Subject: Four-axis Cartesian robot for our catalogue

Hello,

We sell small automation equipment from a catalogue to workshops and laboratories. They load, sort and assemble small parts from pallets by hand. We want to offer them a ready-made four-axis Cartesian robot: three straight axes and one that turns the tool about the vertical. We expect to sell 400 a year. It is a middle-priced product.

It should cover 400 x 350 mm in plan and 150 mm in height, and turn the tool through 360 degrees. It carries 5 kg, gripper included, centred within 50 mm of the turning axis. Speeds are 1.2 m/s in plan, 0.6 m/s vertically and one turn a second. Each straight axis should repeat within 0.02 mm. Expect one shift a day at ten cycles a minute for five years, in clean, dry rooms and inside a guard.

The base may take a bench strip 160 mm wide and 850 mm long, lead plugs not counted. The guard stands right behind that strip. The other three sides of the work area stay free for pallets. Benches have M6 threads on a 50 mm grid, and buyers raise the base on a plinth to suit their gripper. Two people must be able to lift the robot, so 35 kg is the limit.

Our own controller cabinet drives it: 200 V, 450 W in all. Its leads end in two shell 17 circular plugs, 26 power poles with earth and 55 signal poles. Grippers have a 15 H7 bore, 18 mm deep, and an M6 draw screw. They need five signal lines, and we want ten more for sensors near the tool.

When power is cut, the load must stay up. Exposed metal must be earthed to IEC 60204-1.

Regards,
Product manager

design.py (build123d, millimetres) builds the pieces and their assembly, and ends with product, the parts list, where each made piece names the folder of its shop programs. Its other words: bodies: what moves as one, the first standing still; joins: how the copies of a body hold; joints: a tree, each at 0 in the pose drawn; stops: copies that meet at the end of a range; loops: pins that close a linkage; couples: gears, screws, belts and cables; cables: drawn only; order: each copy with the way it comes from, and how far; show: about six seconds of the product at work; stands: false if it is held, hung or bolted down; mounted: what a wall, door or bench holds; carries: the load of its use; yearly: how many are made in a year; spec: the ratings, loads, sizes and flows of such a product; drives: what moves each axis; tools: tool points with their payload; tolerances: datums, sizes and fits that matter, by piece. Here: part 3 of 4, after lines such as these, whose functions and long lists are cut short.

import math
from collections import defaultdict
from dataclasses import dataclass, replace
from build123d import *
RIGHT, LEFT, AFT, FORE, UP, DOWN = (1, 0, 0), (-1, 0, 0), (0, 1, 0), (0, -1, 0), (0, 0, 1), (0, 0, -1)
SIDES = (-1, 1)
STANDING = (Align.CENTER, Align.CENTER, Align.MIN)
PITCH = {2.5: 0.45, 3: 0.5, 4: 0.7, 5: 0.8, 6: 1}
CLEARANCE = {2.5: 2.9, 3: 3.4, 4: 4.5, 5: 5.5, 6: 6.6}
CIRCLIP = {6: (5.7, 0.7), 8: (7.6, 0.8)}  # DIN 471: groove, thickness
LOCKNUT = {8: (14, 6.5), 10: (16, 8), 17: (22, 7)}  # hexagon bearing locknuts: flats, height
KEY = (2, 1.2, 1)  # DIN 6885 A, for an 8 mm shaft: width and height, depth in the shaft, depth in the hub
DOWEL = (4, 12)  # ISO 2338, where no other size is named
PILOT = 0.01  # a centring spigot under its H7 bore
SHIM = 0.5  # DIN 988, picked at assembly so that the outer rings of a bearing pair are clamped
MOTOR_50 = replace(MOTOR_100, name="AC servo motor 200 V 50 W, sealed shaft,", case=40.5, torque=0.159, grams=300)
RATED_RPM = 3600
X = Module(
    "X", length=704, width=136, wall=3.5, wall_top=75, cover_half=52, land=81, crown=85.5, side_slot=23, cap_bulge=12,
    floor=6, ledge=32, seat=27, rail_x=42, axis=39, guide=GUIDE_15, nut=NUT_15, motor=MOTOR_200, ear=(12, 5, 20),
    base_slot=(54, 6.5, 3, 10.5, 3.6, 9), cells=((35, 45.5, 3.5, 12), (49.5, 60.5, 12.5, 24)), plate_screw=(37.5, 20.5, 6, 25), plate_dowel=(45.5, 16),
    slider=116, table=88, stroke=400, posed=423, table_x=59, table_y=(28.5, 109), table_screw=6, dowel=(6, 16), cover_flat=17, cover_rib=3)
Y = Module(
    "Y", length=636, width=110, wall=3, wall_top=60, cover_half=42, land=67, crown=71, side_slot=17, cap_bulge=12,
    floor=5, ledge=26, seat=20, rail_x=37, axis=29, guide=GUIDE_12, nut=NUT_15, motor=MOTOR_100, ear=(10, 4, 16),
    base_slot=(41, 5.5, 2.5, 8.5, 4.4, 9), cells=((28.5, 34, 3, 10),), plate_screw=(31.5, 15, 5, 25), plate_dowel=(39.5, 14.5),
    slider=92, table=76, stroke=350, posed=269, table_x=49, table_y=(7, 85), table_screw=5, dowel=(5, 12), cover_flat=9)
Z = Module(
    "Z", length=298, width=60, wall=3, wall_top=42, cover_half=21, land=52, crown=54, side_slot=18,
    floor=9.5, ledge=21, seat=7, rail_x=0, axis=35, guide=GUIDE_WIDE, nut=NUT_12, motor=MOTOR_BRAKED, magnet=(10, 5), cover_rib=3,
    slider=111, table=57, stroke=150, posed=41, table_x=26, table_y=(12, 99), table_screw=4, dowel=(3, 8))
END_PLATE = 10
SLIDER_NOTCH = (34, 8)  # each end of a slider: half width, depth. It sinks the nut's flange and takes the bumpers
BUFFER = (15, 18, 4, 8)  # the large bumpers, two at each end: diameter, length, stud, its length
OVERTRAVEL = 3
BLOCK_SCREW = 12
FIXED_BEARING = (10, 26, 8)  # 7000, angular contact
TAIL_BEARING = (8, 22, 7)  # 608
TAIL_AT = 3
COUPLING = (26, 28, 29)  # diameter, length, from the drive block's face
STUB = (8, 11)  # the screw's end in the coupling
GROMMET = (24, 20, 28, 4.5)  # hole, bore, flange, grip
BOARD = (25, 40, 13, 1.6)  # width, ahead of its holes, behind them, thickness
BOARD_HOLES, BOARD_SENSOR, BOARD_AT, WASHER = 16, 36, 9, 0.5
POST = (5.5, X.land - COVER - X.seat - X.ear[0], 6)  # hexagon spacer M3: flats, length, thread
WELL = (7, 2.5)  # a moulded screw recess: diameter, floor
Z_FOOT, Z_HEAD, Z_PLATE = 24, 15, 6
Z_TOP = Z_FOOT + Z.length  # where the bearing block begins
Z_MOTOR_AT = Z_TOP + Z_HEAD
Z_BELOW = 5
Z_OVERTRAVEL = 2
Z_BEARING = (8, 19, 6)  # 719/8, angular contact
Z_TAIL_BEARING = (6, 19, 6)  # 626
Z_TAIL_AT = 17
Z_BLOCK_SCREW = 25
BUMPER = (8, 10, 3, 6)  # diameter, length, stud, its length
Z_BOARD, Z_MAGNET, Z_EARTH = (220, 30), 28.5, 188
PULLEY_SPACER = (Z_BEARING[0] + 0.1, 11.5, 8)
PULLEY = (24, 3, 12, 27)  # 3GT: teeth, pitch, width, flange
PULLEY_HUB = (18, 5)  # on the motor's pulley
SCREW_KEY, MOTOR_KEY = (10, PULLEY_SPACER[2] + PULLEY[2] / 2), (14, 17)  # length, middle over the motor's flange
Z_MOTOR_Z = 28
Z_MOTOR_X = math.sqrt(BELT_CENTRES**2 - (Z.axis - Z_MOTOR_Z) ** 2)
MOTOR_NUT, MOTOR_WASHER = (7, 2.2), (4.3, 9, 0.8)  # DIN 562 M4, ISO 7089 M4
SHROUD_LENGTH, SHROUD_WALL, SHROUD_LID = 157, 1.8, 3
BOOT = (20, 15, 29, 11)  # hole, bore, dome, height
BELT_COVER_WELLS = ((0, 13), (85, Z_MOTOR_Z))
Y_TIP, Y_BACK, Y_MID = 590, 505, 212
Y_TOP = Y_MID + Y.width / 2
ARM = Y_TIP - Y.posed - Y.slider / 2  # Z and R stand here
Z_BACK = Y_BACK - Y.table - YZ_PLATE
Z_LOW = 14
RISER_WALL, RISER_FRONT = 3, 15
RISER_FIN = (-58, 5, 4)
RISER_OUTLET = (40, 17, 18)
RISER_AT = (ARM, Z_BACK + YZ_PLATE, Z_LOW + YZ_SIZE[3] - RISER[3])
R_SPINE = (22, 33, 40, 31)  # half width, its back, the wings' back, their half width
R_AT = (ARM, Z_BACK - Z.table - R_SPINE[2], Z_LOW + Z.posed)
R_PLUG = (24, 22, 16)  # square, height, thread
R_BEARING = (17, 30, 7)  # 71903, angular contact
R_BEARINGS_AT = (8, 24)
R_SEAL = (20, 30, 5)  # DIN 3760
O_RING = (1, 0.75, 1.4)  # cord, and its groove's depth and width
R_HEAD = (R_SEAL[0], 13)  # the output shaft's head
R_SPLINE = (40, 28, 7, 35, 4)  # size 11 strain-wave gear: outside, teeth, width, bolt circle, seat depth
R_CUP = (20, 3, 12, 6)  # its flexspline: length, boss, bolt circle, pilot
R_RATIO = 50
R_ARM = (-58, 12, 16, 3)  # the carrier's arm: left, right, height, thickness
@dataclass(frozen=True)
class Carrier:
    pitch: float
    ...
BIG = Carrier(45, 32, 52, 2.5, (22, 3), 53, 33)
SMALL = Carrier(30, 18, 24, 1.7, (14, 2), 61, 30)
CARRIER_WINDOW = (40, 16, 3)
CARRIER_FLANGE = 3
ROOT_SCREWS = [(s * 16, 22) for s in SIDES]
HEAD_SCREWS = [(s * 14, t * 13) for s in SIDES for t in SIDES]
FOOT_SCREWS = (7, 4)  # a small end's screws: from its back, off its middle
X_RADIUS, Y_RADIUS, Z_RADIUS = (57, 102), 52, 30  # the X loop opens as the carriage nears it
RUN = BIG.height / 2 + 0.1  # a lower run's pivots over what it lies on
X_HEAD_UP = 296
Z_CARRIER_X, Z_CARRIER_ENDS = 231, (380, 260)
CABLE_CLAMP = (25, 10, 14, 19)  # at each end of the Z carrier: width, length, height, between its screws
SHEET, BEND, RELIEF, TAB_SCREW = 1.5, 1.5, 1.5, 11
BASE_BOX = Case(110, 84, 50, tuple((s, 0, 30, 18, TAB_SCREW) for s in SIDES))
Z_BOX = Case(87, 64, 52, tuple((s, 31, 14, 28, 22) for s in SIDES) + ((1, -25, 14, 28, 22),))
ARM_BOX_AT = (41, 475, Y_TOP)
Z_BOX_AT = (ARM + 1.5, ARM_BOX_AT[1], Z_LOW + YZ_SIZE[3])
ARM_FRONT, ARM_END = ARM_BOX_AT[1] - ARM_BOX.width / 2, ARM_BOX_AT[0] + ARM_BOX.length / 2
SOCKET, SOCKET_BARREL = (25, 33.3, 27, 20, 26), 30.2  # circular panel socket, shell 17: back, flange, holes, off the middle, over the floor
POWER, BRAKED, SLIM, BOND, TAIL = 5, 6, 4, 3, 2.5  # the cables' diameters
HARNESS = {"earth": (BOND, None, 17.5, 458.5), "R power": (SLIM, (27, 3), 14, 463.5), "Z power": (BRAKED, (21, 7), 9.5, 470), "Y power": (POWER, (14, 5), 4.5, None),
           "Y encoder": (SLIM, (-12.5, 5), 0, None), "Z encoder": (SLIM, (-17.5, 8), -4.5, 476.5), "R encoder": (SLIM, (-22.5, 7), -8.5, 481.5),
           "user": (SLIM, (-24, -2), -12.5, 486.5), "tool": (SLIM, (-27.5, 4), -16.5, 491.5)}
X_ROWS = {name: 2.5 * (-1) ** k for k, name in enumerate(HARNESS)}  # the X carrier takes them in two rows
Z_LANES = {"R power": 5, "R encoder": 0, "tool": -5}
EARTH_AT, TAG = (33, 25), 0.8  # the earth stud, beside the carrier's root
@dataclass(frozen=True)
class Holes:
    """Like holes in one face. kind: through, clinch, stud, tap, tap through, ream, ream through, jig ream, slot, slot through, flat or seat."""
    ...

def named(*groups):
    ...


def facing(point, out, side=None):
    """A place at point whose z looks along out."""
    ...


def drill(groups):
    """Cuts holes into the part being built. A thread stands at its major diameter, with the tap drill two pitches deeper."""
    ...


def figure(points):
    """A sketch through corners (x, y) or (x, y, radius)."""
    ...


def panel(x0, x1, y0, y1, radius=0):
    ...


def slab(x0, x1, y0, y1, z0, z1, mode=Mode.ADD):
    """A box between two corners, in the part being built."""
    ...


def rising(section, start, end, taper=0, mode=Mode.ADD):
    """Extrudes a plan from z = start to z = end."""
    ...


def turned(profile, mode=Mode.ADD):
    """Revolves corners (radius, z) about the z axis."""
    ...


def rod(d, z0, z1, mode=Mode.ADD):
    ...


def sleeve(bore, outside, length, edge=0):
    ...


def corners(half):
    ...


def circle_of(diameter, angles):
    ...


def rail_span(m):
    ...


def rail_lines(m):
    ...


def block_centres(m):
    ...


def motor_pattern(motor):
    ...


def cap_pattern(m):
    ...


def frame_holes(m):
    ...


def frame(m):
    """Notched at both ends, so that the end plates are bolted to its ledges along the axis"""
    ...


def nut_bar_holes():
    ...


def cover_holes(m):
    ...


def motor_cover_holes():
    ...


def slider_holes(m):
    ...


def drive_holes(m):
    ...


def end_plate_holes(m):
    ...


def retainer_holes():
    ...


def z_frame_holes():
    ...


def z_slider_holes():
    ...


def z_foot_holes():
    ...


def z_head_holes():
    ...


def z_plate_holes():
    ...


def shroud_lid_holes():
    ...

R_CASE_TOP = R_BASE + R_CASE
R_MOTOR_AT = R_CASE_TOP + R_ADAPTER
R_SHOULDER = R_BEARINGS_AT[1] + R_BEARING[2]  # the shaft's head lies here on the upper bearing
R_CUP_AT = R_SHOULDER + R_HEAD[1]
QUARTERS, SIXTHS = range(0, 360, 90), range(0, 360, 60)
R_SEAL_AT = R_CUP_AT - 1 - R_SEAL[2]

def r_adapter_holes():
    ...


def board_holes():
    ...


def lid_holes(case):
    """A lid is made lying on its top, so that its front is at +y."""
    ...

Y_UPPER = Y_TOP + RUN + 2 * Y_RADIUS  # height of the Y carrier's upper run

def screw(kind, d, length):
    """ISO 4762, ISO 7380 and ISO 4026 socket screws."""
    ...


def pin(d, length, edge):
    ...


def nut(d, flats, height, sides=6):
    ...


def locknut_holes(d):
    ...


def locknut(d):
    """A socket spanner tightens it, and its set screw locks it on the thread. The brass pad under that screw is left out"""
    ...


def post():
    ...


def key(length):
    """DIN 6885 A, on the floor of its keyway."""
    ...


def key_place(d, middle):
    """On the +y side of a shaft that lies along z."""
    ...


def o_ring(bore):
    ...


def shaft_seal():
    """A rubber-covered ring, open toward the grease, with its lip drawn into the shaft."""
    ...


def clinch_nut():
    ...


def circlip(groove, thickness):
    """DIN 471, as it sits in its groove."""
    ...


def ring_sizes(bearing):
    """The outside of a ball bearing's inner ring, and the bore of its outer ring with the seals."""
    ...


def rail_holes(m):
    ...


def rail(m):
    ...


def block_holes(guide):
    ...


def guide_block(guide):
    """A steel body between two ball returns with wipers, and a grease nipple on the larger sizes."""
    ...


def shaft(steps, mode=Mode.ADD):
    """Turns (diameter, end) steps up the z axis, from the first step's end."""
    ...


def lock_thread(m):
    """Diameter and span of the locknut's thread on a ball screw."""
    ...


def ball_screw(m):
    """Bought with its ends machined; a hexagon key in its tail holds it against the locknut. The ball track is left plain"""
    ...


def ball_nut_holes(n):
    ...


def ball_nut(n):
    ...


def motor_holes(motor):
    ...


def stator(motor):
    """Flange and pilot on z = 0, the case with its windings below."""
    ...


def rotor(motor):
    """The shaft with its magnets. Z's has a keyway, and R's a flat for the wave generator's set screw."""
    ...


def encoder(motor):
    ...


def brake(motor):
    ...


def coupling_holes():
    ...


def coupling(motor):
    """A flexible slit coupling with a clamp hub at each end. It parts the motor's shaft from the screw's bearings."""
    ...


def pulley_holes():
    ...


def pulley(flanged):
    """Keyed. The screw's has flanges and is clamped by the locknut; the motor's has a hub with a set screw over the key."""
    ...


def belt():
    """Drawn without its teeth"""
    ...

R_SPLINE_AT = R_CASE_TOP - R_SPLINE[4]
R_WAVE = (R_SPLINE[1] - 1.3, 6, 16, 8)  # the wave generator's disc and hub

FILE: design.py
def spline_holes():
    _, _, width, circle, _ = R_SPLINE
    return named(Holes("screws", "through", CLEARANCE[2.5], width, [(x, y, width) for x, y in circle_of(circle, QUARTERS)], UP))


def circular_spline():
    with BuildPart() as part:
        add(sleeve(R_SPLINE[1] + 0.06, R_SPLINE[0] - PILOT, R_SPLINE[2], 0.3))
        drill(spline_holes())
    return part.part


def cup_holes():
    return named(Holes("screws", "through", CLEARANCE[3], R_CUP[1], [(x, y, R_CUP[1]) for x, y in circle_of(R_CUP[2], SIXTHS)], UP))


def flexspline():
    length, boss, _, pilot = R_CUP
    rim, hub = R_SPLINE[1] / 2, R_HEAD[0] / 2
    with BuildPart() as part:
        turned([(pilot / 2, 0), (hub, 0), (hub, boss - 0.6), (rim, boss - 0.6), (rim, length), (rim - 0.6, length), (rim - 0.6, boss), (pilot / 2, boss)])
        drill(cup_holes())
    return part.part


def wave_holes():
    _, disc, hub, length = R_WAVE
    return named(Holes("set screw", "tap through", 3, hub / 2, [(0, hub / 2, disc + length / 2)], AFT))


def wave_generator():
    """Its cam floats on the hub through an Oldham coupling, drawn as one with it"""
    outside, disc, hub, length = R_WAVE
    with BuildPart() as part:
        shaft([(0, 0), (outside, disc), (hub, disc + length)])
        rod(MOTOR_50.shaft[0] + 0.02, 0, disc + length, Mode.SUBTRACT)
        drill(wave_holes())
    return part.part


def bumper(d, length, stud, stud_length):
    with BuildPart() as part:
        shaft([(0, -stud_length), (stud, 0), (d, length)])
        fillet(part.edges().sort_by(Axis.Z)[-1], 1)
    return part.part


# ---------------------------------------------------------------- bought parts: wiring
def grommet(hole, bore, outside, grip, height=1.5):
    with BuildPart() as part:
        turned([(bore / 2, -grip - 1.5), (hole / 2 + 0.8, -grip - 1.5), (hole / 2 + 1.5, -grip), (hole / 2, -grip), (hole / 2, 0), (outside / 2, 0),
                (outside / 2, height, min(height, (outside - bore) / 2) - 0.5), (bore / 2, height)])
    return part.part


def cord_grip(wall, lanes):
    """A slit rubber insert in a carrier's window, with a hole (diameter, place, row) for each cable."""
    wide, high, radius = CARRIER_WINDOW
    with BuildPart() as part:
        rising(panel(-wide / 2, wide / 2, -high / 2, high / 2, radius), -wall, 0)
        for z0, z1 in ((0, 3), (-wall - 1.5, -wall)):
            rising(panel(-wide / 2, wide / 2, -high / 2 - 1.2, high / 2 + 1.2, radius), z0, z1)
        for d, x, y in lanes:
            with Locations((x, y, 0)):
                Cylinder(d / 2, 6 * wall, mode=Mode.SUBTRACT)
    return part.part


def clamp_holes():
    _, _, height, spacing = CABLE_CLAMP
    return named(Holes("screws", "through", CLEARANCE[3], height, [(s * spacing / 2, 0, height) for s in SIDES], UP))


def cable_clamp():
    """Its two screws draw it shut on the cables. Its halves are drawn as one"""
    width, length, height, _ = CABLE_CLAMP
    with BuildPart() as part:
        rising(panel(-width / 2, width / 2, -length / 2, length / 2, 1), 0, height)
        with Locations(*[facing((x, 0, SMALL.height / 2), AFT) for x in Z_LANES.values()]):
            Cylinder(SLIM / 2, length, mode=Mode.SUBTRACT)
        drill(clamp_holes())
    return part.part


def socket_holes():
    return named(Holes("screws", "through", CLEARANCE[3], 2, [(x, y, 2) for x, y in corners(SOCKET[2] / 2)], UP))


def panel_socket():
    body, square = SOCKET[:2]
    with BuildPart() as part:
        rising(panel(-square / 2, square / 2, -square / 2, square / 2, 3), 0, 2)
        rod(body, -11, 0)
        rod(SOCKET_BARREL, 0, 14)
        rod(body - 3, 6, 14, Mode.SUBTRACT)
        slab(-1, 1, body / 2 - 3, body / 2 - 1, 6, 14)
        drill(socket_holes())
    return part.part


def user_socket():
    with BuildPart() as part:
        shaft([(0, -6), (8, 0), (10, 4), (8.5, 18)])
        rod(5.5, 10, 18, Mode.SUBTRACT)
    return part.part


def elbow_plug():
    square, height, thread = R_PLUG
    with BuildPart() as part:
        rising(panel(-square / 2, square / 2, -square / 2, square / 2, 4), 0, height)
        fillet(part.faces().sort_by(Axis.Z)[-1].edges(), 2)
        rod(thread, -8, 0)
        with Locations(facing((-square / 2, 0, height / 2 + 2), LEFT)):
            Cone(7, 6.3, 7, align=STANDING)
    return part.part


def carrier_cheek(c, start, end, rounded):
    """One layer of a link's side: round about one pivot, hollow about the other, with faces that stop the bend. +y is the inside of the loop."""
    r, hub, gap = c.height / 2, 0.4 * c.height, 0.05
    cut = r * math.tan(math.radians(c.bend / 2))
    outline = figure([(start + gap, -r), (end - gap, -r), (end - gap, 0), (end - gap - cut, r), (start + gap + cut, r), (start + gap, 0)])
    with BuildSketch() as sketch:
        add(outline)
        with Locations((rounded, 0)):
            Circle(hub)
        with Locations((start + end - rounded, 0)):
            Circle(hub + 0.3, mode=Mode.SUBTRACT)
    return sketch.sketch


def carrier_sides(c, start, end):
    """Both sides of a link, in the part being built: pins at its start, eyes at its end."""
    face, pivot, middle = c.width / 2 - c.plate, 0.16 * c.height, (start + end) / 2
    web = (end - start) / 2 - 0.4 * c.height - 1
    for s in SIDES:
        rising(carrier_cheek(c, start, end, end), s * face, s * c.width / 2)
        rising(carrier_cheek(c, start, end, start), s * (face - c.plate), s * (face - 0.15))
        slab(middle - web, middle + web, -c.height / 2, c.height / 2, s * (face - 0.5), s * (face + 0.5))
        with Locations((start, 0, s * (face - 0.25 + c.plate / 2))):
            Cylinder(pivot, c.plate)
        with Locations((end, 0, s * (face + c.plate / 2))):
            Cylinder(pivot + 0.08, c.plate, mode=Mode.SUBTRACT)


def carrier_link(c):
    length, thickness = c.bar
    inside = c.width / 2 - 2 * c.plate + 0.5
    with BuildPart() as part:
        carrier_sides(c, 0, c.pitch)
        for s in SIDES:
            slab((c.pitch - length) / 2, (c.pitch + length) / 2, s * c.height / 2, s * (c.height / 2 - thickness), -inside, inside)
    return part.part


def carrier_end_holes(c, way):
    """way: -1 for the fixed root, whose back lies toward -x, and 1 for the moving head."""
    if c is SMALL:
        spots = [(way * (c.end - FOOT_SCREWS[0]), c.bar[1] - c.height / 2, s * FOOT_SCREWS[1]) for s in SIDES]
        return named(Holes("screws", "through", CLEARANCE[3], c.bar[1], spots, AFT))
    spots = [(way * (c.end - CARRIER_FLANGE), up, across) for across, up in (ROOT_SCREWS if way < 0 else HEAD_SCREWS)]
    return named(Holes("screws", "through", CLEARANCE[3], CARRIER_FLANGE, spots, (-way, 0, 0)))


def carrier_end(c, way):
    """Half a link about a pivot at the origin, with a flange (large carrier) or a sole (small one)."""
    back, r, half = way * c.end, c.height / 2, c.width / 2
    with BuildPart() as part:
        carrier_sides(c, *sorted((0, 2 * back)))
        slab(back, -back, -c.height, c.height, -c.width, c.width, Mode.INTERSECT)
        if c is SMALL:
            slab(back, back - way * 2 * FOOT_SCREWS[0], -r, c.bar[1] - r, -half, half)
        else:
            slab(back, back - way * CARRIER_FLANGE, *((-r, 28) if way < 0 else (-r - 3, r + 3)), -half, half)
            slab(back, back - way * CARRIER_FLANGE, -CARRIER_WINDOW[1] / 2, CARRIER_WINDOW[1] / 2, -CARRIER_WINDOW[0] / 2, CARRIER_WINDOW[0] / 2, Mode.SUBTRACT)
        drill(carrier_end_holes(c, way))
    return part.part


# ---------------------------------------------------------------- how the carriers lie
def halve(too_far, low, high):
    for _ in range(30):
        middle = (low + high) / 2
        low, high = (low, middle) if too_far(middle) else (middle, high)
    return low


@dataclass(frozen=True)
class Track:
    """A carrier on the robot. Its plane has the fixed pivot as origin, x along the lower run and y into the loop."""
    axis: str
    carrier: Carrier
    links: int
    plane: Plane
    head: tuple  # the moving pivot, as it stands
    radii: tuple  # of the loop as it stands, and at the far end of the stroke
    bodies: tuple

    def pivots(self, travel=0):
        """The pivots lie on a straight run, an arc and its tangent, with the axis moved by travel."""
        way = Vector({"X": AFT, "Y": RIGHT, "Z": UP}[self.axis])
        x, y, _ = self.plane.to_local_coords(Vector(self.head) + way * travel)
        pitch, radius = self.carrier.pitch, self.radii[0] + (self.radii[1] - self.radii[0]) * abs(travel) / X.stroke

        def walk(run):
            reach = math.hypot(x - run, y - radius)
            sweep = math.atan2(y - radius, x - run) + math.asin(min(1, radius / reach))

            def point(s):
                angle = min(max(s - run, 0) / radius, sweep)
                beyond = max(s - run - angle * radius, 0)
                return min(s, run) + radius * math.sin(angle) + beyond * math.cos(sweep), radius * (1 - math.cos(angle)) + beyond * math.sin(sweep)

            points, s = [(0, 0)], 0
            for _ in range(self.links):
                for _ in range(8):  # on until the chord is one pitch long
                    s += pitch - math.dist(point(s), points[-1])
                points.append(point(s))
            return points, run + radius * sweep + math.sqrt(max(reach**2 - radius**2, 0)) > s

        return walk(halve(lambda run: walk(run)[1], 0, self.links * pitch))[0]

    def headings(self, travel=0):
        points = self.pivots(travel)
        return [90 + math.degrees(math.atan2(a[0] - b[0], b[1] - a[1])) for a, b in zip(points, points[1:])]

    def turns(self, travel=0):
        headings = self.headings(travel)
        return [b - a for a, b in zip([0, *headings], headings)]

    def places(self):
        """The root, the links and the head."""
        points = self.pivots()
        return [Location(self.plane) * Pos(*p) * Rot(0, 0, h) for p, h in zip([(0, 0), *points], [0, *self.headings(), 180])]

    def link_body(self, k):
        return f"{self.axis} link {k + 1}" if k >= 0 else self.bodies[0]


X_TRACK = Track("X", BIG, 17, Plane((0, X.length - BASE_BOX.length - BIG.end, X.crown + RUN), FORE, LEFT),
                (0, ARM_FRONT + SHEET - BIG.end, X_HEAD_UP), X_RADIUS, ("base", "X carriage"))
Y_TRACK = Track("Y", BIG, 14, Plane((ARM_END + BIG.end, ARM_BOX_AT[1], Y_TOP + RUN), RIGHT, FORE),
                (Z_BOX_AT[0] - Z_BOX.length / 2 + SHEET + BIG.end, Z_BOX_AT[1], Y_UPPER), (Y_RADIUS, Y_RADIUS), ("X carriage", "Y carriage"))
Z_TRACK = Track("Z", SMALL, 9, Plane((Z_CARRIER_X, RISER_AT[1] + RISER_FIN[1] - SMALL.height / 2, Z_CARRIER_ENDS[0]), UP, RIGHT),
                (Z_CARRIER_X, R_AT[1] + R_SPINE[1] + R_ARM[3] + SMALL.height / 2, Z_CARRIER_ENDS[1]), (Z_RADIUS, Z_RADIUS), ("Y carriage", "Z carriage"))
TRACKS = (X_TRACK, Y_TRACK, Z_TRACK)


# ---------------------------------------------------------------- the list of pieces
pieces, builders = {}, {}
ANODISED, SILVER, NAVY, BLACK = "aluminium", "#c9cfd6 paint", "#1b1d52 plastic", "black plastic"
EXTRUDED, MILLED = "aluminium 6063-T6", "aluminium 6061-T6"


def made(material, finish, *names):
    for name in names:
        folder = name.lower().replace(" ", "_")
        pieces[name], builders[name] = {"folder": folder, "material": material, "finish": finish}, globals()["make_" + folder]


def bought(name, sold_as, builder, *sizes, **facts):
    pieces[name], builders[name] = {"bought": sold_as, **facts}, lambda: builder(*sizes)
    return name


def thread(male, d, pitch, start, end):
    return {"male": male, "d": d, "pitch": pitch, "from": list(start), "to": list(end)}


def tapped(groups):
    return [thread(False, g.d, g.lead, p, Vector(p) - Vector(g.out) * g.depth) for g in groups.values() if g.kind.startswith("tap") for p in g.spots]


def bought_screw(kind, d, length):
    standard = {"Cap": "ISO4762", "Button": "ISO7380", "Set": "ISO4026"}[kind]
    return bought(f"{kind} screw M{d}x{length}", f"{standard} M{d}x{length}", screw, kind, d, length)


def bought_bearing(number, sizes, grams=0):
    bore, outside, width = sizes
    rim, seal = ring_sizes(sizes)
    sold_as = f"angular contact ball bearing {number}, {bore} x {outside} x {width}, sealed, matched for light preload" if grams else f"BEARING {number}"
    facts = [{"material": "bearing steel 100Cr6", "finish": "steel", "grams": round(grams * share)} if grams else {} for share in (0.3, 0.7)]
    label = number.replace("/", "")
    return bought(f"Bearing {label} inner", sold_as, sleeve, bore, rim, width, **facts[0]), bought(f"Bearing {label} outer", sold_as, sleeve, seal, outside, width, 0.3, **facts[1])


def bought_motor(axis, motor):
    """Case with windings, rotor, encoder and, on Z, the brake: one bought unit."""
    name = motor.name + (" and absolute encoder" if motor.brake else " with absolute encoder")
    parts = [bought(f"{axis} motor stator", name, stator, motor, material="steel", finish="#30343a paint", grams=round(0.7 * motor.grams)),
             bought(f"{axis} motor rotor", name, rotor, motor, material="steel", finish="steel", grams=round(0.22 * motor.grams)),
             bought(f"{axis} motor encoder", name, encoder, motor, material="PBT-GF30", finish=BLACK, grams=round(0.08 * motor.grams))]
    return parts + ([bought(f"{axis} motor brake", name, brake, motor, material="steel", finish="blackened steel", grams=300)] if motor.brake else [])


made(EXTRUDED, ANODISED, "X frame", "Y frame", "Z frame", "X cover", "X motor cover", "Y cover", "Z cover", "X slider", "Y slider", "Z slider",
     "X drive block", "Y drive block", "Z motor cover", "Cable riser", "R cover")
made(MILLED, ANODISED, "X end plate", "Y end plate", "Z foot block", "Z bearing block", "YZ plate", "Z motor plate", "Z motor lid",
     "R bracket", "R bearing housing", "R gear case", "R motor adapter", "R lid")
made("aluminium A356", SILVER, "XY bracket")
made("ABS", NAVY, "X cap", "Y cap")
made("ABS", "#c9cfd6 plastic", "Belt cover")
made("steel DC01", SILVER, "Base box tray", "Base box lid", "Arm box tray", "Arm box lid", "Z box tray", "Z box lid")
made("steel DC01", "zinc steel", "Bearing retainer", "Carrier arm")
made("mild steel S235", "zinc steel", "Nut bar")
made("free-cutting steel 11SMnPb30", "blackened steel", "Bearing spacer", "Pulley spacer", "R inner spacer", "R outer spacer")
made("stainless steel 303", "stainless steel", "R shaft")
made("FR4", "green plastic", "Home sensor board")

STEEL = {"material": "bearing steel 100Cr6", "finish": "steel"}
NYLON = {"material": "PA6-GF30", "finish": BLACK}
SHIMS = {FIXED_BEARING: (19, 26), Z_BEARING: (13, 19), R_BEARING: (22, 30)}
for m in (X, Y, Z):
    (start, end), (lock, low, high) = rail_span(m), lock_thread(m)
    ball = f"ball screw {m.nut.shaft} x {m.nut.lead}, class C7"
    bought(f"{m.name} rail", m.guide.name, rail, m, grams=round(m.guide.grams[1] * (end - start) / 1000), **STEEL)
    bought(f"{m.name} guide block", m.guide.name, guide_block, m.guide, grams=m.guide.grams[0], threads=tapped(block_holes(m.guide)), **STEEL)
    bought(f"{m.name} ball screw", ball, ball_screw, m, threads=[thread(True, lock, 1, (0, 0, high), (0, 0, low))], **STEEL)
    bought(f"Ball nut {m.nut.shaft}", ball, ball_nut, m.nut, grams=m.nut.grams, **STEEL)
for m in (X, Y):
    bought(f"{m.name} coupling", f"slit clamp coupling 26 x 28, bores {STUB[0]} and {m.motor.shaft[0]}", coupling, m.motor, material="aluminium 7075-T6", finish="aluminium",
           threads=[thread(False, 3, 0.5, (x, 0.5, z), (x, 9, z)) for x, _, z in coupling_holes()["clamps"].spots])
LONG_BUMPER = (BUMPER[0], Z_TOP - (Z.posed - Z_BELOW + Z.stroke + Z_OVERTRAVEL + Z.slider + Z.nut.flange[2]), *BUMPER[2:])
for name, sizes in (("Bumper", BUMPER), ("Long bumper", LONG_BUMPER), ("Large bumper", BUFFER)):
    bought(name, "urethane bumper {} x {}, 90 Shore A, on an M{} stud".format(*sizes), bumper, *sizes, material="TPU", finish=BLACK,
           threads=[thread(True, sizes[2], PITCH[sizes[2]], (0, 0, 0), (0, 0, -sizes[3]))])
for d, (groove, thickness) in CIRCLIP.items():
    bought(f"Circlip {d}", f"circlip DIN 471 {d} x {thickness}", circlip, groove, thickness, material="spring steel", finish="blackened steel", flexible=True)
for d, (flats, height) in LOCKNUT.items():
    bought(f"Locknut M{d}", f"hexagon bearing locknut M{d} x 1, {flats} across flats, with set screw", locknut, d, material="steel C45", finish="blackened steel",
           threads=[thread(False, d, 1, (0, 0, 0), (0, 0, height)), thread(False, 3, PITCH[3], (0, -flats / 2, height / 2), (0, -d / 2, height / 2))])
for bore, outside in SHIMS.values():
    bought(f"Shim {outside}", f"shim ring DIN 988 {bore} x {outside} x {SHIM}", sleeve, bore, outside - 0.1, SHIM, material="spring steel", finish="steel")
for size in (X.magnet, Z.magnet):
    bought(f"Magnet {size[0]}", "MAGNET {}x{}".format(*size), pin, *size, 0.2)
bought("Motor nut", "square nut DIN 562 M4", nut, 4, *MOTOR_NUT, 4, material="steel", finish="zinc steel", threads=[thread(False, 4, PITCH[4], (0, 0, 0), (0, 0, MOTOR_NUT[1]))])
bought("Motor washer", "ISO7089 M4", sleeve, *MOTOR_WASHER)
bought("Cover post", f"hexagon spacer M3 x {POST[1]}, male and female", post, material="steel", finish="zinc steel",
       threads=[thread(True, 3, PITCH[3], (0, 0, 0), (0, 0, -POST[2])), thread(False, 3, PITCH[3], (0, 0, POST[1]), (0, 0, POST[1] - 8))])
for length, _ in (SCREW_KEY, MOTOR_KEY):
    bought(f"Key {KEY[0]}x{length}", f"parallel key DIN 6885 A {KEY[0]} x {KEY[0]} x {length}", key, length, material="steel C45", finish="steel")
for d, length in (X.dowel, Y.dowel, Z.dowel, DOWEL):
    bought(f"Dowel {d}x{length}", f"ISO2338 {d}x{length}", pin, d, length, d / 10)
for bore in (R_SPLINE[0], MOTOR_50.pilot[0]):
    bought(f"O-ring {bore}", f"ORING {bore}x{O_RING[0]}", o_ring, bore, material="rubber NBR", finish="black rubber")
bought("Shaft seal", "rotary shaft seal DIN 3760 A {} x {} x {}, NBR".format(*R_SEAL), shaft_seal, material="rubber NBR", finish="black rubber")
for size, c, grams in (("Carrier", BIG, 28), ("Small carrier", SMALL, 5)):
    sold_as = f"cable carrier {c.width} x {c.height}, pitch {c.pitch}"
    bought(f"{size} link", sold_as, carrier_link, c, grams=grams, **NYLON)
    bought(f"{size} root", sold_as, carrier_end, c, -1, grams=grams, **NYLON)
    bought(f"{size} head", sold_as, carrier_end, c, 1, grams=grams, **NYLON)
bought("Clinch nut", "CLINCH M3", clinch_nut)
bought("Board washer", "NYLON M3", sleeve, 3.2, 7, WASHER)
bought("Earth tag", "ring terminal M4, 1.5 mm2", sleeve, 4.3, 9, TAG, material="copper", finish="tin")
bought("Earth nut", "ISO4032 M4", nut, 4, 7, 3.2)
bought("Earth washer", "toothed lock washer DIN 6798 A4.3", sleeve, 4.3, 8, WASHER, material="spring steel", finish="zinc steel")
bought("Earth stud", "STUD M4x8", pin, 4, 8, 0.1)
bought("Lid washer", "toothed lock washer DIN 6798 A3.2", sleeve, 3.2, 6, WASHER, material="spring steel", finish="zinc steel")
bought("Screw pulley", "timing pulley 3GT, 24 teeth, bore 8 with keyway, two flanges", pulley, True, material=MILLED, finish="aluminium")
bought("Motor pulley", "timing pulley 3GT, 24 teeth, bore 8 with keyway, hub, no flange", pulley, False, material=MILLED, finish="aluminium",
       threads=[thread(False, 3, PITCH[3], (0, y, z), (0, Z_BEARING[0] / 2 + KEY[2], z)) for _, y, z in pulley_holes()["set screw"].spots])
bought("Timing belt", "timing belt 198-3GT-9", belt, material="rubber CR", finish="black rubber")
GEAR = "strain wave reducer, size 11, 50:1, with Oldham hub"
bought("Circular spline", GEAR, circular_spline, grams=33, **STEEL)
bought("Flexspline", GEAR, flexspline, grams=14, **STEEL)
bought("Wave generator", GEAR, wave_generator, grams=30, threads=tapped(wave_holes()), **STEEL)
bought("Grommet", "cable grommet 24 / 20", grommet, *GROMMET, material="rubber EPDM", finish="black rubber")
bought("Small grommet", "cable grommet 18 / 14", grommet, RISER_OUTLET[2], 14, 22, RISER_WALL, material="rubber EPDM", finish="black rubber")
X_GRIP = [(d, x, -X_ROWS[name]) for name, (d, _, x, _) in HARNESS.items()]
Y_GRIP = [(d, y - ARM_BOX_AT[1], 0) for d, _, _, y in HARNESS.values() if y]
for name, wall, lanes in (("X cord grip", CARRIER_FLANGE + SHEET, X_GRIP), ("Y cord grip", CARRIER_FLANGE + SHEET, Y_GRIP), ("Z cord grip", SHEET, Y_GRIP[1:])):
    bought(name, f"split cord grip grommet 40 x 16, {len(lanes)} cables, wall {wall}", cord_grip, wall, lanes, material="rubber EPDM", finish="black rubber")
bought("Cable clamp", f"split cable clamp, {len(Z_LANES)} cables of {SLIM} mm", cable_clamp, grams=4, **NYLON)
bought("Cable boot", "cable grommet 20 / 15 with a dome", grommet, *BOOT[:3], SHROUD_LID, BOOT[3], material="rubber EPDM", finish="black rubber")
bought("Power socket", "earthed circular panel socket, shell 17, 26 poles + PE, 600 V 7.5 A, keyed", panel_socket, material="zinc", finish="#4b5340 paint", grams=45)
bought("Signal socket", "circular panel socket, shell 17, 55 poles, 50 V 2 A, keyed", panel_socket, material="zinc", finish="#4b5340 paint", grams=45)
bought("User socket", "panel socket M8, 5 poles, 30 V 3 A, keyed, for an angled plug", user_socket, grams=6, threads=[thread(True, 8, 1, (0, 0, 0), (0, 0, -6))], **NYLON)
bought("Elbow plug", "earthed hybrid elbow plug and socket M16, 3 poles + PE 630 V 5 A and 12 screened signal poles, keyed", elbow_plug, grams=30, threads=[thread(True, R_PLUG[2], 1.5, (0, 0, 0), (0, 0, -8))], **NYLON)

# ---------------------------------------------------------------- putting it together
places, bodies, joins, stops, couples, drives = defaultdict(list), defaultdict(list, base=[]), [], [], [], []
WORLD = Location()
FRAMES = {"X": WORLD, "Y": facing((Y_TIP, Y_BACK, Y_MID), FORE, UP), "Z": facing((ARM, Z_BACK, Z_LOW), FORE), "R": Pos(R_AT)}


def spot(frame, point):
    return [round(v, 4) for v in (frame * Pos(point)).position]


def heading(frame, way):
    return [round(v, 6) for v in ((frame * Pos(way)).position - frame.position).normalized()]


class Bench:
    """A sub-assembly. Each call places copies in the bench's frame, gives them to a body and notes the step."""

    def __init__(self, name, frame, body):
        self.name, self.frame, self.body, self.steps = name, frame, body, []

    def place(self, piece, where=WORLD, body=None):
        places[piece].append(self.frame * where)
        copy = f"{piece}-{len(places[piece])}"
        bodies[body or self.body].append(copy)
        return copy

    def step(self, copies, way=None, travel=60, **how):
        self.steps.append({"put": copies, **({"from": heading(self.frame, way), "travel": travel} if way else {}), **how})
        return copies

    def put(self, piece, where=WORLD, way=None, travel=60, body=None, **how):
        return self.step([self.place(piece, where, body)], way, travel, **how)[0]

    def each(self, piece, holes, where=WORLD, proud=0, travel=60, body=None, **how):
        """A copy on the seat of each hole, or proud of it."""
        lift = Vector(holes.out) * (proud - (holes.sink[1] if holes.sink else 0))
        copies = [self.place(piece, where * facing(Vector(p) + lift, holes.out), body) for p in holes.spots]
        return self.step(copies, heading(where, holes.out), travel, **how)

    def screws(self, kind, d, length, holes, where=WORLD, proud=0, body=None, travel=None, **how):
        """Every screw is locked by a polyamide patch on its thread (DIN 267-28), which its name leaves out"""
        return self.each(bought_screw(kind, d, length), holes, where, proud, travel or length + 60, body, **how)

    def locked(self, length, holes, where=WORLD, body=None, travel=None):
        """M3 screws through thin metal, on toothed washers that keep them tight and bite through the coat"""
        self.each("Lid washer", holes, where, travel=10, body=body)
        self.screws("Button", 3, length, holes, where, WASHER, body, travel)

    def dowels(self, size, holes, where, into, body=None, sunk=None):
        for copy in self.each(f"Dowel {size[0]}x{size[1]}", holes, where, -(sunk or holes.depth), body=body):
            joins.append([copy, into, "press"])

    def clinch(self, groups, where, into):
        """Presses a nut into the far side of each hole that is meant for one."""
        for g in (g for g in groups.values() if g.kind == "clinch"):
            behind = replace(g, spots=[Vector(p) - Vector(g.out) * SHEET for p in g.spots], out=tuple(-Vector(g.out)))
            joins.extend([copy, into, "press"] for copy in self.each("Clinch nut", behind, where, travel=15))

    def rubber(self, piece, where, way, into):
        joins.append([self.put(piece, where, way, 50), into, "snap"])

    def earth(self, holes):
        """A ring terminal on a toothed washer, which bites through the anodising."""
        self.each("Earth washer", holes, travel=20)
        self.each("Earth tag", holes, proud=WASHER, travel=20)
        self.screws("Button", 4, 8, holes, proud=WASHER + TAG)

    def terminals(self, where, count):
        """Ring terminals under a nut, on a box's earth stud."""
        stack = [("Earth washer", 0), *[("Earth tag", WASHER + k * TAG) for k in range(count)], ("Earth nut", WASHER + count * TAG)]
        for piece, up in stack:
            self.put(piece, where * Pos(0, 0, up), heading(where, UP), 20)

    def stud(self, holes, where, into, count):
        where = where * Pos(holes.spots[0])
        joins.append([self.put("Earth stud", where * Pos(0, 0, -SHEET), DOWN, 20), into, "press"])
        self.terminals(where, count)

    def cable_clamp(self, y, z, out):
        where = self.frame.inverse() * facing((Z_CARRIER_X, y, z), out)
        self.put("Cable clamp", where, out)
        self.screws("Cap", 3, 20, clamp_holes()["screws"], where, travel=45)

    def shim(self, bearing, where, way):
        self.put(f"Shim {SHIMS[bearing][1]}", where, way)

    def locknut(self, d, where, body):
        self.put(f"Locknut M{d}", where, heading(where, UP), 80, body)
        self.screws("Set", 3, 3, locknut_holes(d)["set screw"], where, 3 - (LOCKNUT[d][0] - d) / 2, body)

    def bearing(self, rings, where, way, turns_with, travel=60):
        return self.step([self.place(rings[0], where, turns_with), self.place(rings[1], where)], way, travel)

    def motor(self, axis, motor, where, turns_with, way=None, travel=60):
        parts = bought_motor(axis, motor)
        return self.step([self.place(piece, where, turns_with if piece.endswith("rotor") else None) for piece in parts], way, travel)

    def board(self, where):
        holes = board_holes()["screws"]
        self.each("Board washer", holes, where, -BOARD[3] - WASHER)
        self.put("Home sensor board", where, heading(where, UP))

    def take(self, other, way, travel):
        self.steps.append({"group": other.name, "steps": other.steps})
        self.step(["@" + other.name], heading(self.frame.inverse() * other.frame, way), travel)


def board_place(m):
    if m is Z:
        return facing((Z.width / 2 + WASHER, *Z_BOARD), RIGHT, UP)
    return Pos(0, m.drive_at + BOARD_AT, m.drive_top + WASHER)


def motor_place(m):
    """The motor's flange, with its shaft toward its coupling or pulley and its sockets toward the way out."""
    if m is Z:
        return facing((Z_MOTOR_X, Z_MOTOR_AT, Z_MOTOR_Z), AFT, UP)
    return facing((0, m.drive_at + m.drive_length, m.axis), FORE, RIGHT if m is X else DOWN)


def on_screw(m, y, out=AFT):
    return facing((0, y, m.axis), out)


def lock_screw(bench, m):
    d, start, _ = lock_thread(m)
    bench.locknut(d, on_screw(m, start + 1), f"{m.name} screw")


def lay_guides(bench, m, carriage):
    for x in rail_lines(m):
        where = Pos(x, rail_span(m)[0], m.seat)
        bench.put(f"{m.name} rail", where, UP, 80)
        bench.screws("Cap", *m.guide.rail[3:5], rail_holes(m)["screws"], where, travel=80)
        for y, turn in zip(block_centres(m)[::-1], (180, 0)):
            bench.put(f"{m.name} guide block", Pos(x, m.posed + y, m.seat) * Rot(0, 0, turn), FORE, m.posed + 2 * m.slider, carriage)


def screw_and_slider(bench, m, holes, carriage):
    """The ball screw with its nut, bolted into the slider. The nut's screws stay finger tight until the slider is on its blocks and has run to both ends."""
    turning, flange = f"{m.name} screw", on_screw(m, m.posed + m.slider) if m is Z else on_screw(m, m.posed + SLIDER_NOTCH[1], FORE)
    screw_copy, nut_copy = bench.step([bench.place(f"{m.name} ball screw", on_screw(m, 0), turning), bench.place(f"Ball nut {m.nut.shaft}", flange, carriage)])
    where = Pos(0, m.posed, 0)
    slider_copy = bench.put(f"{m.name} slider", where, FORE if m is Z else AFT, m.length, carriage)
    bench.screws("Cap", m.nut.screw, 12, ball_nut_holes(m.nut)["screws"], flange, body=carriage)
    joins.append([bench.each(f"Magnet {m.magnet[0]}", holes["magnet"], where, -m.magnet[1], body=carriage)[0], slider_copy, "glue"])
    bench.dowels(m.dowel, holes["dowels"], where, slider_copy, carriage)
    couples.append({"follows": turning, "drive": m.name, "ratio": -360 / m.nut.lead * (-1 if m is Y else 1), "between": [screw_copy, nut_copy], "unit": True})
    return screw_copy, slider_copy, nut_copy


def fit_tail_bearing(bench, m, screw_copy, number, sizes, at):
    inner, _ = bench.bearing(bought_bearing(number, sizes), on_screw(m, at), FORE, f"{m.name} screw")
    joins.append([inner, screw_copy, "press"])
    joins.append([bench.put(f"Circlip {sizes[0]}", on_screw(m, at - CIRCLIP[sizes[0]][1]), FORE, 30, f"{m.name} screw"), screw_copy, "snap"])


def add_drive(m, motor_copies, efficiency, speed):
    rated = round(math.tau * m.motor.torque * 1000 / m.nut.lead * efficiency)
    drives.append({"joint": m.name, "by": motor_copies[:2], "rated": rated, "peak": 3 * rated, "speed": speed, "brake": bool(m.motor.brake)})


def build_module(m, fixed, carriage):
    """The X or the Y module, complete with cover and caps."""
    name, frame_at, turning = m.name, FRAMES[m.name], f"{m.name} screw"
    module, spindle, housing = (Bench(f"{name} {what}", frame_at, fixed) for what in ("module", "spindle", "bearing unit"))
    block_at, slider_at, holes = Pos(0, m.drive_at, 0), Pos(0, m.posed, 0), slider_holes(m)

    frame_copy, in_frame = module.put(f"{name} frame"), frame_holes(m)
    if m is Y:
        for s in SIDES:
            where = Pos(s * m.base_slot[0], 0, m.base_slot[2])
            module.put("Nut bar", where, AFT, 240)
            module.screws("Set", 4, 6, nut_bar_holes()["set screw"], where, m.base_slot[2] + 6 - m.base_slot[5])
    module.dowels(DOWEL, in_frame["tail dowels"], WORLD, frame_copy, sunk=DOWEL[1] / 2)
    lay_guides(module, m, carriage)
    module.earth(in_frame["earth"])

    block_copy = housing.put(f"{name} drive block", block_at)
    housing.dowels(DOWEL, drive_holes(m)["dowels"], block_at, block_copy, sunk=DOWEL[1] / 2)
    housing.shim(FIXED_BEARING, on_screw(m, m.drive_at + 2 * FIXED_BEARING[2]), FORE)
    for k in (1, 0):
        housing.bearing(bought_bearing("7000", FIXED_BEARING, 20), on_screw(m, m.drive_at + k * FIXED_BEARING[2]), FORE, turning)
    retainer_at = on_screw(m, m.drive_at, FORE)
    housing.put("Bearing retainer", retainer_at, FORE)
    housing.screws("Button", 3, 10, retainer_holes()["screws"], retainer_at)
    drive_bumper, _ = housing.each("Large bumper", drive_holes(m)["bumpers"], block_at)

    screw_copy, slider_copy, _ = screw_and_slider(spindle, m, holes, carriage)
    spindle.take(housing, AFT, 80)
    spindle.put("Bearing spacer", on_screw(m, m.drive_at + 2 * FIXED_BEARING[2]), AFT, 80, turning)
    lock_screw(spindle, m)
    coupling_at = on_screw(m, m.drive_at + COUPLING[2])
    coupling_copy = spindle.put(f"{name} coupling", coupling_at, AFT, 80, turning)
    motor_copies = spindle.motor(name, m.motor, motor_place(m), turning, AFT)
    spindle.screws("Cap", m.motor.screw, m.motor.flange + 2 * m.motor.screw - 1, motor_holes(m.motor)["flange"], motor_place(m), travel=90)
    spindle.screws("Cap", 3, 10, coupling_holes()["clamps"], coupling_at, body=turning)
    fit_tail_bearing(spindle, m, screw_copy, "608", TAIL_BEARING, TAIL_AT)
    joins.extend([[coupling_copy, screw_copy, "clamp"], [coupling_copy, motor_copies[1], "clamp"]])

    module.take(spindle, UP, 100)
    for row in ("inner block screws", "outer block screws"):
        module.screws("Cap", 4, BLOCK_SCREW, holes[row], slider_at, body=carriage)
    module.screws("Cap", *m.ear[1:], drive_holes(m)["ears"], block_at)
    if m is X:
        module.each("Cover post", drive_holes(m)["cover posts"], block_at)
    ends = (WORLD, Pos(0, m.length, 0) * Rot(0, 0, 180))
    tail = Bench(f"{name} tail", frame_at, fixed)
    tail.put(f"{name} end plate")
    tail_bumper, _ = tail.each("Large bumper", end_plate_holes(m)["bumpers"])
    module.take(tail, FORE, 40)
    module.put(f"{name} end plate", ends[1], AFT)
    for group in ("tail plate", "motor end plate"):
        module.screws("Cap", *m.plate_screw[2:], in_frame[group], proud=END_PLATE)
    module.board(board_place(m))
    module.screws("Button", 3, 8, board_holes()["screws"], board_place(m))
    module.put(f"{name} cover", WORLD, UP)
    module.locked(8, cover_holes(m)["screws"])
    if m is X:
        module.put("X motor cover", WORLD, UP)
        module.locked(8, motor_cover_holes()["screws"])
    for where in ends:
        module.put(f"{name} cap", where, heading(where, FORE))
        module.screws("Button", 3, 10, Holes("cap", "through", CLEARANCE[3], WELL[1], [(x, -WELL[1], z) for x, z in cap_pattern(m)], FORE), where)

    sign = -1 if m is Y else 1
    low, high = m.first - m.posed, m.first + m.stroke - m.posed
    stops.extend({"joint": name, "at": sign * at, "between": [slider_copy, copy]} for at, copy in ((low - OVERTRAVEL, tail_bumper), (high + OVERTRAVEL, drive_bumper)))
    add_drive(m, motor_copies, 0.9, RATED_RPM * m.nut.lead // 60)
    return module


def build_z_module():
    fixed, carriage, turning = "Y carriage", "Z carriage", "Z screw"
    module, spindle, head, foot = (Bench(f"Z {what}", FRAMES["Z"], fixed) for what in ("module", "spindle", "bearing unit", "foot"))
    head_at, plate_at, holes = Pos(0, Z_TOP, 0), Pos(0, Z_MOTOR_AT, 0), z_slider_holes()

    frame_copy = module.put("Z frame")
    for group in ("foot dowels", "top dowels"):
        module.dowels(Z.dowel, z_frame_holes()[group], WORLD, frame_copy)
    lay_guides(module, Z, carriage)
    screw_copy, slider_copy, nut_copy = screw_and_slider(spindle, Z, holes, carriage)
    fit_tail_bearing(spindle, Z, screw_copy, "626", Z_TAIL_BEARING, Z_TAIL_AT)
    module.take(spindle, UP, 80)
    module.screws("Cap", 3, Z_BLOCK_SCREW, holes["block screws"], Pos(0, Z.posed, 0), body=carriage)

    head.put("Z bearing block", head_at)
    head_bumper, _ = head.each("Long bumper", z_head_holes()["bumpers"], head_at)
    head.shim(Z_BEARING, on_screw(Z, Z_MOTOR_AT - 2 * Z_BEARING[2] - SHIM), AFT)
    for k in (2, 1):
        head.bearing(bought_bearing("719/8", Z_BEARING, 7), on_screw(Z, Z_MOTOR_AT - k * Z_BEARING[2]), AFT, turning)
    module.take(head, AFT, 80)
    module.screws("Cap", 3, 20, z_head_holes()["frame"], head_at)
    module.board(board_place(Z))
    module.screws("Button", 3, 5, board_holes()["screws"], board_place(Z))
    module.earth(z_frame_holes()["earth"])

    module.put("Z motor plate", plate_at, AFT)
    module.screws("Button", 4, 14, z_plate_holes()["bearing block"], plate_at)
    motor_at = motor_place(Z)
    motor_copies = module.motor("Z", Z.motor, motor_at, "Z motor", FORE)
    slots = Holes("motor", "through", CLEARANCE[4], Z_PLATE, [(x, y, Z_PLATE) for x, y in motor_pattern(Z.motor)], UP)
    module.each("Motor washer", slots, motor_at)
    module.screws("Button", 4, 16, slots, motor_at, MOTOR_WASHER[2])
    for point in motor_holes(Z.motor)["flange"].spots:  # the motor's case keeps these nuts from turning
        module.put("Motor nut", motor_at * facing(point, DOWN) * Rot(0, 0, 45), FORE, 20)
    module.put("Pulley spacer", on_screw(Z, Z_MOTOR_AT), AFT, body=turning)
    pulleys, pulley_at = [], Pos(0, 0, PULLEY_SPACER[2])
    for piece, where, (length, middle), body in (("Screw pulley", on_screw(Z, Z_MOTOR_AT), SCREW_KEY, turning), ("Motor pulley", motor_at, MOTOR_KEY, "Z motor")):
        module.put(f"Key {KEY[0]}x{length}", where * key_place(Z_BEARING[0], middle), heading(where, AFT), 20, body)
        pulleys.append(module.put(piece, where * pulley_at, AFT, body=body))
    key_top = Z.motor.shaft[0] / 2 - KEY[1] + KEY[0]
    module.screws("Set", 3, 4, pulley_holes()["set screw"], motor_at * pulley_at, key_top + 4 - PULLEY_HUB[0] / 2, "Z motor", 30)
    lock_screw(module, Z)
    belt_at = facing((0, Z_MOTOR_AT + PULLEY_SPACER[2] + PULLEY[2] / 2, Z.axis), AFT, (Z_MOTOR_X, 0, Z_MOTOR_Z - Z.axis))
    couples.append({"follows": "Z motor", "drive": turning, "between": pulleys[::-1], "belt": module.put("Timing belt", belt_at, in_place="wound")})

    # The foot shuts the screw's tail in, so it goes on after the locknut has been tightened against a key there
    foot.put("Z foot block")
    foot_bumper, _ = foot.each("Bumper", z_foot_holes()["bumpers"])
    module.take(foot, FORE, 40)
    module.screws("Cap", 3, 25, z_foot_holes()["frame"])

    lid_at = Pos(0, Z_MOTOR_AT - SHROUD_LENGTH - SHROUD_LID, 0)
    module.put("Z motor cover", Pos(0, Z_MOTOR_AT - SHROUD_LENGTH, 0), FORE, 130)
    module.screws("Button", 3, 12, z_plate_holes()["motor cover"], plate_at)
    lid_copy = module.put("Z motor lid", lid_at, FORE)
    module.screws("Button", 3, 10, shroud_lid_holes()["screws"], lid_at)
    module.rubber("Cable boot", lid_at * facing(shroud_lid_holes()["boot"].spots[0], FORE), FORE, lid_copy)
    cover_at = Pos(0, Z_MOTOR_AT + Z_PLATE, 0)
    module.put("Belt cover", cover_at, AFT)
    module.screws("Button", 3, 8, Holes("wells", "through", CLEARANCE[3], WELL[1], [(x, WELL[1], z) for x, z in BELT_COVER_WELLS], AFT), cover_at)
    module.put("Z cover", WORLD, UP)
    module.screws("Button", 3, 6, cover_holes(Z)["screws"])

    stops.extend([{"joint": "Z", "at": -Z_BELOW - Z_OVERTRAVEL, "between": [slider_copy, foot_bumper]},
                  {"joint": "Z", "at": Z.stroke - Z_BELOW + Z_OVERTRAVEL, "between": [nut_copy, head_bumper]}])
    add_drive(Z, motor_copies, 0.85, RATED_RPM * Z.nut.lead // 60)
    return module


def build_head():
    """The rotary unit, from its bearings up to its motor."""
    head, motor, output = Bench("R head", FRAMES["R"], "Z carriage"), Bench("R motor", FRAMES["R"], "Z carriage"), "R output"
    spindle, case = Bench("R spindle", FRAMES["R"], "Z carriage"), Bench("R gear case", FRAMES["R"], "Z carriage")
    rings, gap_at = bought_bearing("71903", R_BEARING, 17), Pos(0, 0, R_BEARINGS_AT[0] + R_BEARING[2])
    shaft_copy = spindle.put("R shaft", body=output)
    upper = spindle.bearing(rings, Pos(0, 0, R_BEARINGS_AT[1]), DOWN, output)  # back to back with the lower one
    spindle.put("R inner spacer", gap_at, DOWN, body=output)
    spindle.put("R outer spacer", gap_at, DOWN)
    lower = spindle.bearing(rings, Pos(0, 0, R_BEARINGS_AT[0]), DOWN, output)
    joins.extend([[lower[0], shaft_copy, "press"], [upper[0], shaft_copy, "press"]])
    spindle.locknut(R_BEARING[0], facing((0, 0, R_BEARINGS_AT[0]), DOWN), output)
    head.put("R bearing housing")
    head.take(spindle, UP, 70)
    head.shim(R_BEARING, Pos(0, 0, R_SHOULDER), UP)
    case_copy = case.put("R gear case")
    joins.append([case.put("Shaft seal", Pos(0, 0, R_SEAL_AT), UP), case_copy, "press"])
    head.take(case, UP, 60)
    cup_at, spline_at, motor_at = Pos(0, 0, R_CUP_AT), Pos(0, 0, R_SPLINE_AT), facing((0, 0, R_MOTOR_AT), DOWN)
    cup = head.put("Flexspline", cup_at, UP, body=output)
    head.screws("Cap", 3, 8, cup_holes()["screws"], cup_at, body=output)
    head.put("Circular spline", spline_at, UP)
    head.screws("Cap", 2.5, 12, spline_holes()["screws"], spline_at)
    head.put(f"O-ring {R_SPLINE[0]}", Pos(0, 0, R_CASE_TOP - O_RING[1] / 2), UP)
    head.put("R motor adapter", WORLD, UP)
    head.screws("Cap", 3, 50, r_adapter_holes()["ties"])
    head.put(f"O-ring {MOTOR_50.pilot[0]}", Pos(0, 0, R_MOTOR_AT - O_RING[1] / 2), UP)

    motor_copies = motor.motor("R", MOTOR_50, motor_at, "R motor")
    wave_at = Pos(0, 0, R_MOTOR_AT - MOTOR_50.shaft[1]) * Rot(0, 0, 180)
    wave = motor.put("Wave generator", wave_at, DOWN, body="R motor")
    motor.screws("Set", 3, 4, wave_holes()["set screw"], wave_at, MOTOR_50.shaft[0] / 2 - 0.5 + 4 - R_WAVE[2] / 2, "R motor", 30)
    head.take(motor, UP, 60)
    head.screws("Cap", 4, 12, motor_holes(MOTOR_50)["flange"], motor_at, travel=80)
    couples.append({"follows": "R motor", "drive": "R", "ratio": -R_RATIO, "between": [wave, cup], "unit": True})
    drives.append({"joint": "R", "by": motor_copies[:2], "rated": 3.5, "peak": 8.3, "speed": 360})  # the gear's ratings; the motor gives 5.6 and 17
    return head


def fit_carrier_end(bench, track, way, length, comes=None):
    c, where = track.carrier, bench.frame.inverse() * track.places()[0 if way < 0 else -1]
    holes, body = carrier_end_holes(c, way)["screws"], track.bodies[way > 0]
    piece = ("Carrier" if c is BIG else "Small carrier") + (" root" if way < 0 else " head")
    bench.put(piece, where, comes or heading(where, holes.out), 100, body)
    bench.screws("Button", 3, length, holes, where, body=body, travel=45)


def lid_place(case, where):
    return where * Pos(0, 0, case.height) * Rot(180, 0, 0)


def fit_lid(bench, piece, case, where, body):
    """Toothed washers bite through the powder coat, and earth the lid by its screws."""
    bench.put(piece, lid_place(case, where), UP, 70, body)
    for holes in lid_holes(case).values():
        bench.locked(5, holes, lid_place(case, where), body, 10)
